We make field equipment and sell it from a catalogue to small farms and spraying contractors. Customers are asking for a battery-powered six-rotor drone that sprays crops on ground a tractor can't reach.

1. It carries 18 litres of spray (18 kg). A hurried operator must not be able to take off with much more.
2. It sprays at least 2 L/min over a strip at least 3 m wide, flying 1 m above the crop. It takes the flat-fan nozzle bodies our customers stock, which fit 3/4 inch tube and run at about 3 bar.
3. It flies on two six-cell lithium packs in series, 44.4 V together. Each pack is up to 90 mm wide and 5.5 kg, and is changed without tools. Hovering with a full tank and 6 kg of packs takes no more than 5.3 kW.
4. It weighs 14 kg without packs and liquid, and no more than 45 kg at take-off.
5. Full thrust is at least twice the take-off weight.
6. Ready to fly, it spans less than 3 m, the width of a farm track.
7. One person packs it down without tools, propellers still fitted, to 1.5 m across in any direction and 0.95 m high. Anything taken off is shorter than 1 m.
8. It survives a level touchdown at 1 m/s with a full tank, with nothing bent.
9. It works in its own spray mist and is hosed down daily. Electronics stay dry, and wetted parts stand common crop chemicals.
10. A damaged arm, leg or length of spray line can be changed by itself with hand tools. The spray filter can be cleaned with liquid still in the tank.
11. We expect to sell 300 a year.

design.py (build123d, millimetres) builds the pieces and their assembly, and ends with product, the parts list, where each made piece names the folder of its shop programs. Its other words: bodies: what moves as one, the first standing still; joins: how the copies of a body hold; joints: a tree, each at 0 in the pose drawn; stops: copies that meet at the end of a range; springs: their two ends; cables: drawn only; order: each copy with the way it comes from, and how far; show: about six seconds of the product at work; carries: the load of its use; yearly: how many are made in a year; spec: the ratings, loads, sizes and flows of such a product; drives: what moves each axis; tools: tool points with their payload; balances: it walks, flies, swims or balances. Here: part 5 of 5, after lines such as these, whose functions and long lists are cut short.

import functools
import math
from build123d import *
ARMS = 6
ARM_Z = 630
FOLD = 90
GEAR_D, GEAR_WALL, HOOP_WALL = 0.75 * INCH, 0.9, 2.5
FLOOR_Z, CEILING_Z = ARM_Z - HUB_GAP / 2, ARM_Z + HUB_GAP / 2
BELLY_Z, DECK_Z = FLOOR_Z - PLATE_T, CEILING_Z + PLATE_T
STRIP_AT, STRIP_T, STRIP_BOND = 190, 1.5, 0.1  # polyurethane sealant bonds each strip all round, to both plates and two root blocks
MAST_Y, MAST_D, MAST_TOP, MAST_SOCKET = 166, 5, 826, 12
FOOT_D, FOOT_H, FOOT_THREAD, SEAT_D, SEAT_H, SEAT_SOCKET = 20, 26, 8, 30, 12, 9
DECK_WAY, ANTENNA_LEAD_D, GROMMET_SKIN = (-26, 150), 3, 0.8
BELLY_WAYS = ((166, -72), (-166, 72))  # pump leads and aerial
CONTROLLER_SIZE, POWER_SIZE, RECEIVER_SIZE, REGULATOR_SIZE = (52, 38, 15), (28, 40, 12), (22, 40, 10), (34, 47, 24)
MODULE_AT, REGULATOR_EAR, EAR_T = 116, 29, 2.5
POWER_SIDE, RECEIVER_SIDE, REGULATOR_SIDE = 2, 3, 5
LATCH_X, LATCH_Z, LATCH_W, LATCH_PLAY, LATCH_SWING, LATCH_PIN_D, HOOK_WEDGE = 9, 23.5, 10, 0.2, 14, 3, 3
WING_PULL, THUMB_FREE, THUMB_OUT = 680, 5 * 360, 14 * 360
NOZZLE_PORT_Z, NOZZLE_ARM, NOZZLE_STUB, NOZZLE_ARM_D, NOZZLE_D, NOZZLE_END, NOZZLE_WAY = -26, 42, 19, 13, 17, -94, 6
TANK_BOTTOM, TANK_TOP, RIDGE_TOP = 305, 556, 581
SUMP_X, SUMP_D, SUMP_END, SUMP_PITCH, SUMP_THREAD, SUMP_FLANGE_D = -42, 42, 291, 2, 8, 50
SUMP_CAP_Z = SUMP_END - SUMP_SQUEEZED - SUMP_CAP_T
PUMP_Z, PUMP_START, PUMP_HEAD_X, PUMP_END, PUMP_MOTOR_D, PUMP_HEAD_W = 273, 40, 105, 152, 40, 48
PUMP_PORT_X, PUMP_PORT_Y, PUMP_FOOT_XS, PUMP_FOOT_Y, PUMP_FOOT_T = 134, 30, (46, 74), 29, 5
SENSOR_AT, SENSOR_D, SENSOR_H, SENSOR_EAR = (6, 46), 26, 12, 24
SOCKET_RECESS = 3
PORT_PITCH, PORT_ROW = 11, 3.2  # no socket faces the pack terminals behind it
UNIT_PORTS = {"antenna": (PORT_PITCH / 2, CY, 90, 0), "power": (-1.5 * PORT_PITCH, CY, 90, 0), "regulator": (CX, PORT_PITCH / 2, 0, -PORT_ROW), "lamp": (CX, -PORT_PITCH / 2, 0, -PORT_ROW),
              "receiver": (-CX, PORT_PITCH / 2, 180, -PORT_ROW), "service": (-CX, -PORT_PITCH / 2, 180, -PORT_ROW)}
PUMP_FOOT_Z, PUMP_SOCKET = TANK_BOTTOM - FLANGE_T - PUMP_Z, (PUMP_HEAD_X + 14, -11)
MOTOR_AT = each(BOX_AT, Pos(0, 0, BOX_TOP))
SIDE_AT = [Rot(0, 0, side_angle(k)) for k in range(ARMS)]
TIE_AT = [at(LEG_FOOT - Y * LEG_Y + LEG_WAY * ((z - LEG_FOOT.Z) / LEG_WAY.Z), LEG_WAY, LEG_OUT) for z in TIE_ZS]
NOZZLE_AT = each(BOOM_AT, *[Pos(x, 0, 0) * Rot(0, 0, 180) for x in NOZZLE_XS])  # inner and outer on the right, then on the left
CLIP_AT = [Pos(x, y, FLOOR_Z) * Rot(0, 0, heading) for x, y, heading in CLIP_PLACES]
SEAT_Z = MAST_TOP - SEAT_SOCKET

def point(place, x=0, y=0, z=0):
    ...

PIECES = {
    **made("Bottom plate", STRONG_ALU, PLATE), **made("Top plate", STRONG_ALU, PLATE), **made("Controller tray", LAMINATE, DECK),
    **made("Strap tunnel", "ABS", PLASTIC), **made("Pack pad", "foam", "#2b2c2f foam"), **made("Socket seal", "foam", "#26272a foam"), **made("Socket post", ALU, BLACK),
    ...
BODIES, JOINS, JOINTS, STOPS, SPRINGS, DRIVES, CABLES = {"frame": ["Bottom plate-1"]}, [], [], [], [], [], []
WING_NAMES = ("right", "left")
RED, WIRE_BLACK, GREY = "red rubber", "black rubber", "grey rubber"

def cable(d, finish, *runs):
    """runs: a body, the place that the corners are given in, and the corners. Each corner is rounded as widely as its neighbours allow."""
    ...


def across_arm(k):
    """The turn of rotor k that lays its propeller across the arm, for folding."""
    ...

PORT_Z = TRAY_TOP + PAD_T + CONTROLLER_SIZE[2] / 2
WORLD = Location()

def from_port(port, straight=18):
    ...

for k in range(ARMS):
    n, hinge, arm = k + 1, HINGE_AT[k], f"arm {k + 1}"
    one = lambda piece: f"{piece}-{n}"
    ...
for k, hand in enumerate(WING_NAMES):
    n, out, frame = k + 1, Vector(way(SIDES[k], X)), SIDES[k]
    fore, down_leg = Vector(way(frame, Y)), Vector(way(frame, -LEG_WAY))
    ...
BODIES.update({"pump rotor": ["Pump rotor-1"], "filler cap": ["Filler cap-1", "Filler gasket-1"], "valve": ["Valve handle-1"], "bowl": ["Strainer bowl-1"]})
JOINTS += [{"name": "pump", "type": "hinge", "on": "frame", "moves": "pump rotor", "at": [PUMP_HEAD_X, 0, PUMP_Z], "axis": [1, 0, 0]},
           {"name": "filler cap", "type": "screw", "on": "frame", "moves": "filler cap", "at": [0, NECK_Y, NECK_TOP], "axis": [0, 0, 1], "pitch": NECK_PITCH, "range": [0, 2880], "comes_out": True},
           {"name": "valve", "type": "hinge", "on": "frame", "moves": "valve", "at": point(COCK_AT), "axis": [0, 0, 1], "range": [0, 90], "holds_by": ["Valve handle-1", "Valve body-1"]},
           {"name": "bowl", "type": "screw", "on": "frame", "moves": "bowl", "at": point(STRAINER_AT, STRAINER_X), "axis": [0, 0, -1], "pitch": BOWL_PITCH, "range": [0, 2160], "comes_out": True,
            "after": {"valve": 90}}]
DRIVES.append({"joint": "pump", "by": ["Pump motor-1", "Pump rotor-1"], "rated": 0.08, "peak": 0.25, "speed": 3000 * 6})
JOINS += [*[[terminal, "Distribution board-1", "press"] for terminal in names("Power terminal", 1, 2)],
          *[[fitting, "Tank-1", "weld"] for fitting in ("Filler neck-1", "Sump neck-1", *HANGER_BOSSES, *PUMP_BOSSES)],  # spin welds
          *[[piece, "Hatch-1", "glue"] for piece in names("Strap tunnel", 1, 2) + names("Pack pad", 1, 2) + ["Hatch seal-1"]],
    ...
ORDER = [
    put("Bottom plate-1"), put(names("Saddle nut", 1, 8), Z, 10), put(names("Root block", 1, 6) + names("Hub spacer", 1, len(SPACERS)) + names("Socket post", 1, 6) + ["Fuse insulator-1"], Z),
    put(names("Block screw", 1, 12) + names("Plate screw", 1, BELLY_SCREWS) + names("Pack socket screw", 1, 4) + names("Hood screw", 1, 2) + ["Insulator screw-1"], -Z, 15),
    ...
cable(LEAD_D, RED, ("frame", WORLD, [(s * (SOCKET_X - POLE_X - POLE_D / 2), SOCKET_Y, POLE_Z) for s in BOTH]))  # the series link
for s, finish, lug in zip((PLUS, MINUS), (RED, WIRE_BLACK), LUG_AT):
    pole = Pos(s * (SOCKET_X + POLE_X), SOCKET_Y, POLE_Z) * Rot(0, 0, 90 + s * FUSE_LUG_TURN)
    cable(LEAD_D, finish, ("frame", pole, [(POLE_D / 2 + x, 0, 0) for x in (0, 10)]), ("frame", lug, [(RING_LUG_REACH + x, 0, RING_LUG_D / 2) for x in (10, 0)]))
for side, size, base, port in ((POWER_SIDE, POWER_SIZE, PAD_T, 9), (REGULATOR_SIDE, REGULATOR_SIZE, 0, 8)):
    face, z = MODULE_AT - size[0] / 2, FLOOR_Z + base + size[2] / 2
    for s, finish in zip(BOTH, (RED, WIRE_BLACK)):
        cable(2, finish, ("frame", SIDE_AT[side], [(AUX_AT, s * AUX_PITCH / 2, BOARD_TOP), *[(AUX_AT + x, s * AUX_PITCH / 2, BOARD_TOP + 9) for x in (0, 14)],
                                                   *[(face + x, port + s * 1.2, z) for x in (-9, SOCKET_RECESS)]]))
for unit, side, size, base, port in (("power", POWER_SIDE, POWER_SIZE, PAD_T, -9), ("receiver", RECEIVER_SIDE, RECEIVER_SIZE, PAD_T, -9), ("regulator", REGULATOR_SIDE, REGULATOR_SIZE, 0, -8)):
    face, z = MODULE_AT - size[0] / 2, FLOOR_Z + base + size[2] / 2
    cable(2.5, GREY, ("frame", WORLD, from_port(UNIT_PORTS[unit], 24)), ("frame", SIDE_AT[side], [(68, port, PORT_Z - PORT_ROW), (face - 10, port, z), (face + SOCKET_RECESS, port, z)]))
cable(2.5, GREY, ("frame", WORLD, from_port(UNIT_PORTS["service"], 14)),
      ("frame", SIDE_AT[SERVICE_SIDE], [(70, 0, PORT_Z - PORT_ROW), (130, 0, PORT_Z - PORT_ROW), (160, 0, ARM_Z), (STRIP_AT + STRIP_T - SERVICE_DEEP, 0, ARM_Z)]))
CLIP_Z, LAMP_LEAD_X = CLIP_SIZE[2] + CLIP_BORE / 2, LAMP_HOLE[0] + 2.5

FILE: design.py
cable(2.5, WIRE_BLACK, ("frame", WORLD, from_port(UNIT_PORTS["lamp"], 14) + [(56, -52, PORT_Z - PORT_ROW)]), ("frame", CLIP_AT[0], [(x, 0, CLIP_Z) for x in (16, 4, -4, -16)]),
      ("frame", CLIP_AT[1], [(x, 0, CLIP_Z) for x in (30, 4, -4, -12)]), ("frame", WORLD, [(LAMP_LEAD_X, y, ARM_Z) for y in (8 - STRIP_AT, -STRIP_AT - STRIP_T)]))
cable(ANTENNA_LEAD_D, WIRE_BLACK, ("frame", WORLD, from_port(UNIT_PORTS["antenna"], 40) + [(DECK_WAY[0], DECK_WAY[1] - 30, ARM_Z), *[(*DECK_WAY, z) for z in (ARM_Z, CEILING_Z - 3, DECK_Z + 3, DECK_Z + 12)],
                                                                                      (-14, 154, 700), (4, 158, 745), (21, MAST_Y, 795), (21, MAST_Y, SEAT_Z + SEAT_H)]))
cable(2, GREY, ("frame", SIDE_AT[RECEIVER_SIDE], [(MODULE_AT, -RECEIVER_SIZE[1] / 2 - y, FLOOR_Z + 6) for y in (0, 10)]),
      ("frame", WORLD, [(-138, -6, ARM_Z + 8), (-150, 36, ARM_Z + 8), *[(*BELLY_WAYS[1], z) for z in (FLOOR_Z + 16, FLOOR_Z + 2, BELLY_Z - 2, BELLY_Z - 10)], (-226, 104, 558), (-262, 108, 510)]))  # aerial
for d, y, last in ((4, 8, [(222, -76, 366), (160, -34, 316), *[(*PUMP_SOCKET, PUMP_Z + PUMP_HEAD_W / 2 + z) for z in (14, -1)]]),
                   (3, -8, [(251, -104, 340), (248, -88, 256), (230, -30, 222), (190, -13, 212), (70, -13, 212), (22, -16, 226), (-2, -20, 284),
                            *[(SENSOR_AT[0], SENSOR_AT[1] - SENSOR_D / 2 + y, TANK_BOTTOM - SENSOR_H / 2) for y in (-26, SOCKET_RECESS)]])):
    x0, y0, face = BELLY_WAYS[0][0], BELLY_WAYS[0][1] + y / 4, MODULE_AT + REGULATOR_SIZE[0] / 2
    tied = [("frame", place, [(-y / 4.5, (GEAR_D + d) / 2, z) for z in reach]) for place, reach in zip(TIE_AT, ((30, 0), (0, -14)))]
    cable(d, WIRE_BLACK, ("frame", SIDE_AT[REGULATOR_SIDE], [(face + x, y, FLOOR_Z + REGULATOR_SIZE[2] / 2) for x in (-SOCKET_RECESS, 8)]),
          ("frame", WORLD, [*[(x0, y0, z) for z in (FLOOR_Z + 18, FLOOR_Z + 2, BELLY_Z - 2, BELLY_Z - 12)], (220 - y / 4, -102 + y / 4, 560 - y / 4)]), *tied, ("frame", WORLD, last))

ROTORS, FOLDS, LATCHES = [[f"{joint} {k + 1}" for k in range(ARMS)] for joint in ("rotor", "fold", "latch")]
WINGS, WING_SCREWS = [[f"{hand} {joint}" for hand in WING_NAMES] for joint in ("wing", "wing screw")]
FOLD_SHOW = [{"move": move, "seconds": seconds} for move, seconds in (
    (dict.fromkeys(WING_SCREWS, THUMB_FREE), 0.2), (dict.fromkeys(WINGS, WING_PULL), 0.4),
    ({**{rotor: across_arm(k) for k, rotor in enumerate(ROTORS)}, **dict.fromkeys(LATCHES, LATCH_SWING)}, 0.3),
    (dict.fromkeys(FOLDS, FOLD), 1), (dict.fromkeys(FOLDS, 0), 1), (dict.fromkeys(LATCHES, 0), 0.1), (dict.fromkeys(WINGS, 0), 0.4), (dict.fromkeys(WING_SCREWS, 0), 0.2))]

TANK_HEAD = 0.03  # bar: the tank is vented through its cap and bears only the depth of its fill

product = {
    "name": "Six-rotor crop sprayer",
    "yearly": 300,
    "pieces": PIECES, "bodies": BODIES, "joins": JOINS, "joints": JOINTS, "stops": STOPS, "springs": SPRINGS, "drives": DRIVES, "cables": CABLES, "order": ORDER,
    "tools": [{"on": "Tank-1", "at": [0, 0, 440], "payload_kg": 18}],
    "balances": True,
    "carries": [{"on": ["Tank-1"], "newtons": 180}, {"on": ["Hatch-1"], "newtons": 108}],
    "show": [*FOLD_SHOW, {"move": {**{rotor: 1800 if k % 2 else -1800 for k, rotor in enumerate(ROTORS)}, "pump": 1800}, "seconds": 3, "steady": True}],
    "spec": {"grams": 14000, "volts": 44.4, "watts": 5300,
             "loads": [{"in": "Tank-1", "bar": TANK_HEAD}, {"on": "Motor box-1", "newtons": 155, "way": [0, 0, 1], "at": point(MOTOR_AT[0])}],
             "flows": [{"of": "water", "bar": TANK_HEAD, "in": [SUMP_X, 0, SUMP_CAP_Z + 4], "out": [PUMP_PORT_X, PUMP_PORT_Y, PUMP_Z], "open": {"valve": 0}, "shut": {"valve": 90}, "bore": 6},
                       *[{"of": "water", "bar": 3, "in": [PUMP_PORT_X, -PUMP_PORT_Y, PUMP_Z], "out": point(place, z=NOZZLE_END - 3), "bore": 4} for place in NOZZLE_AT]]},
}
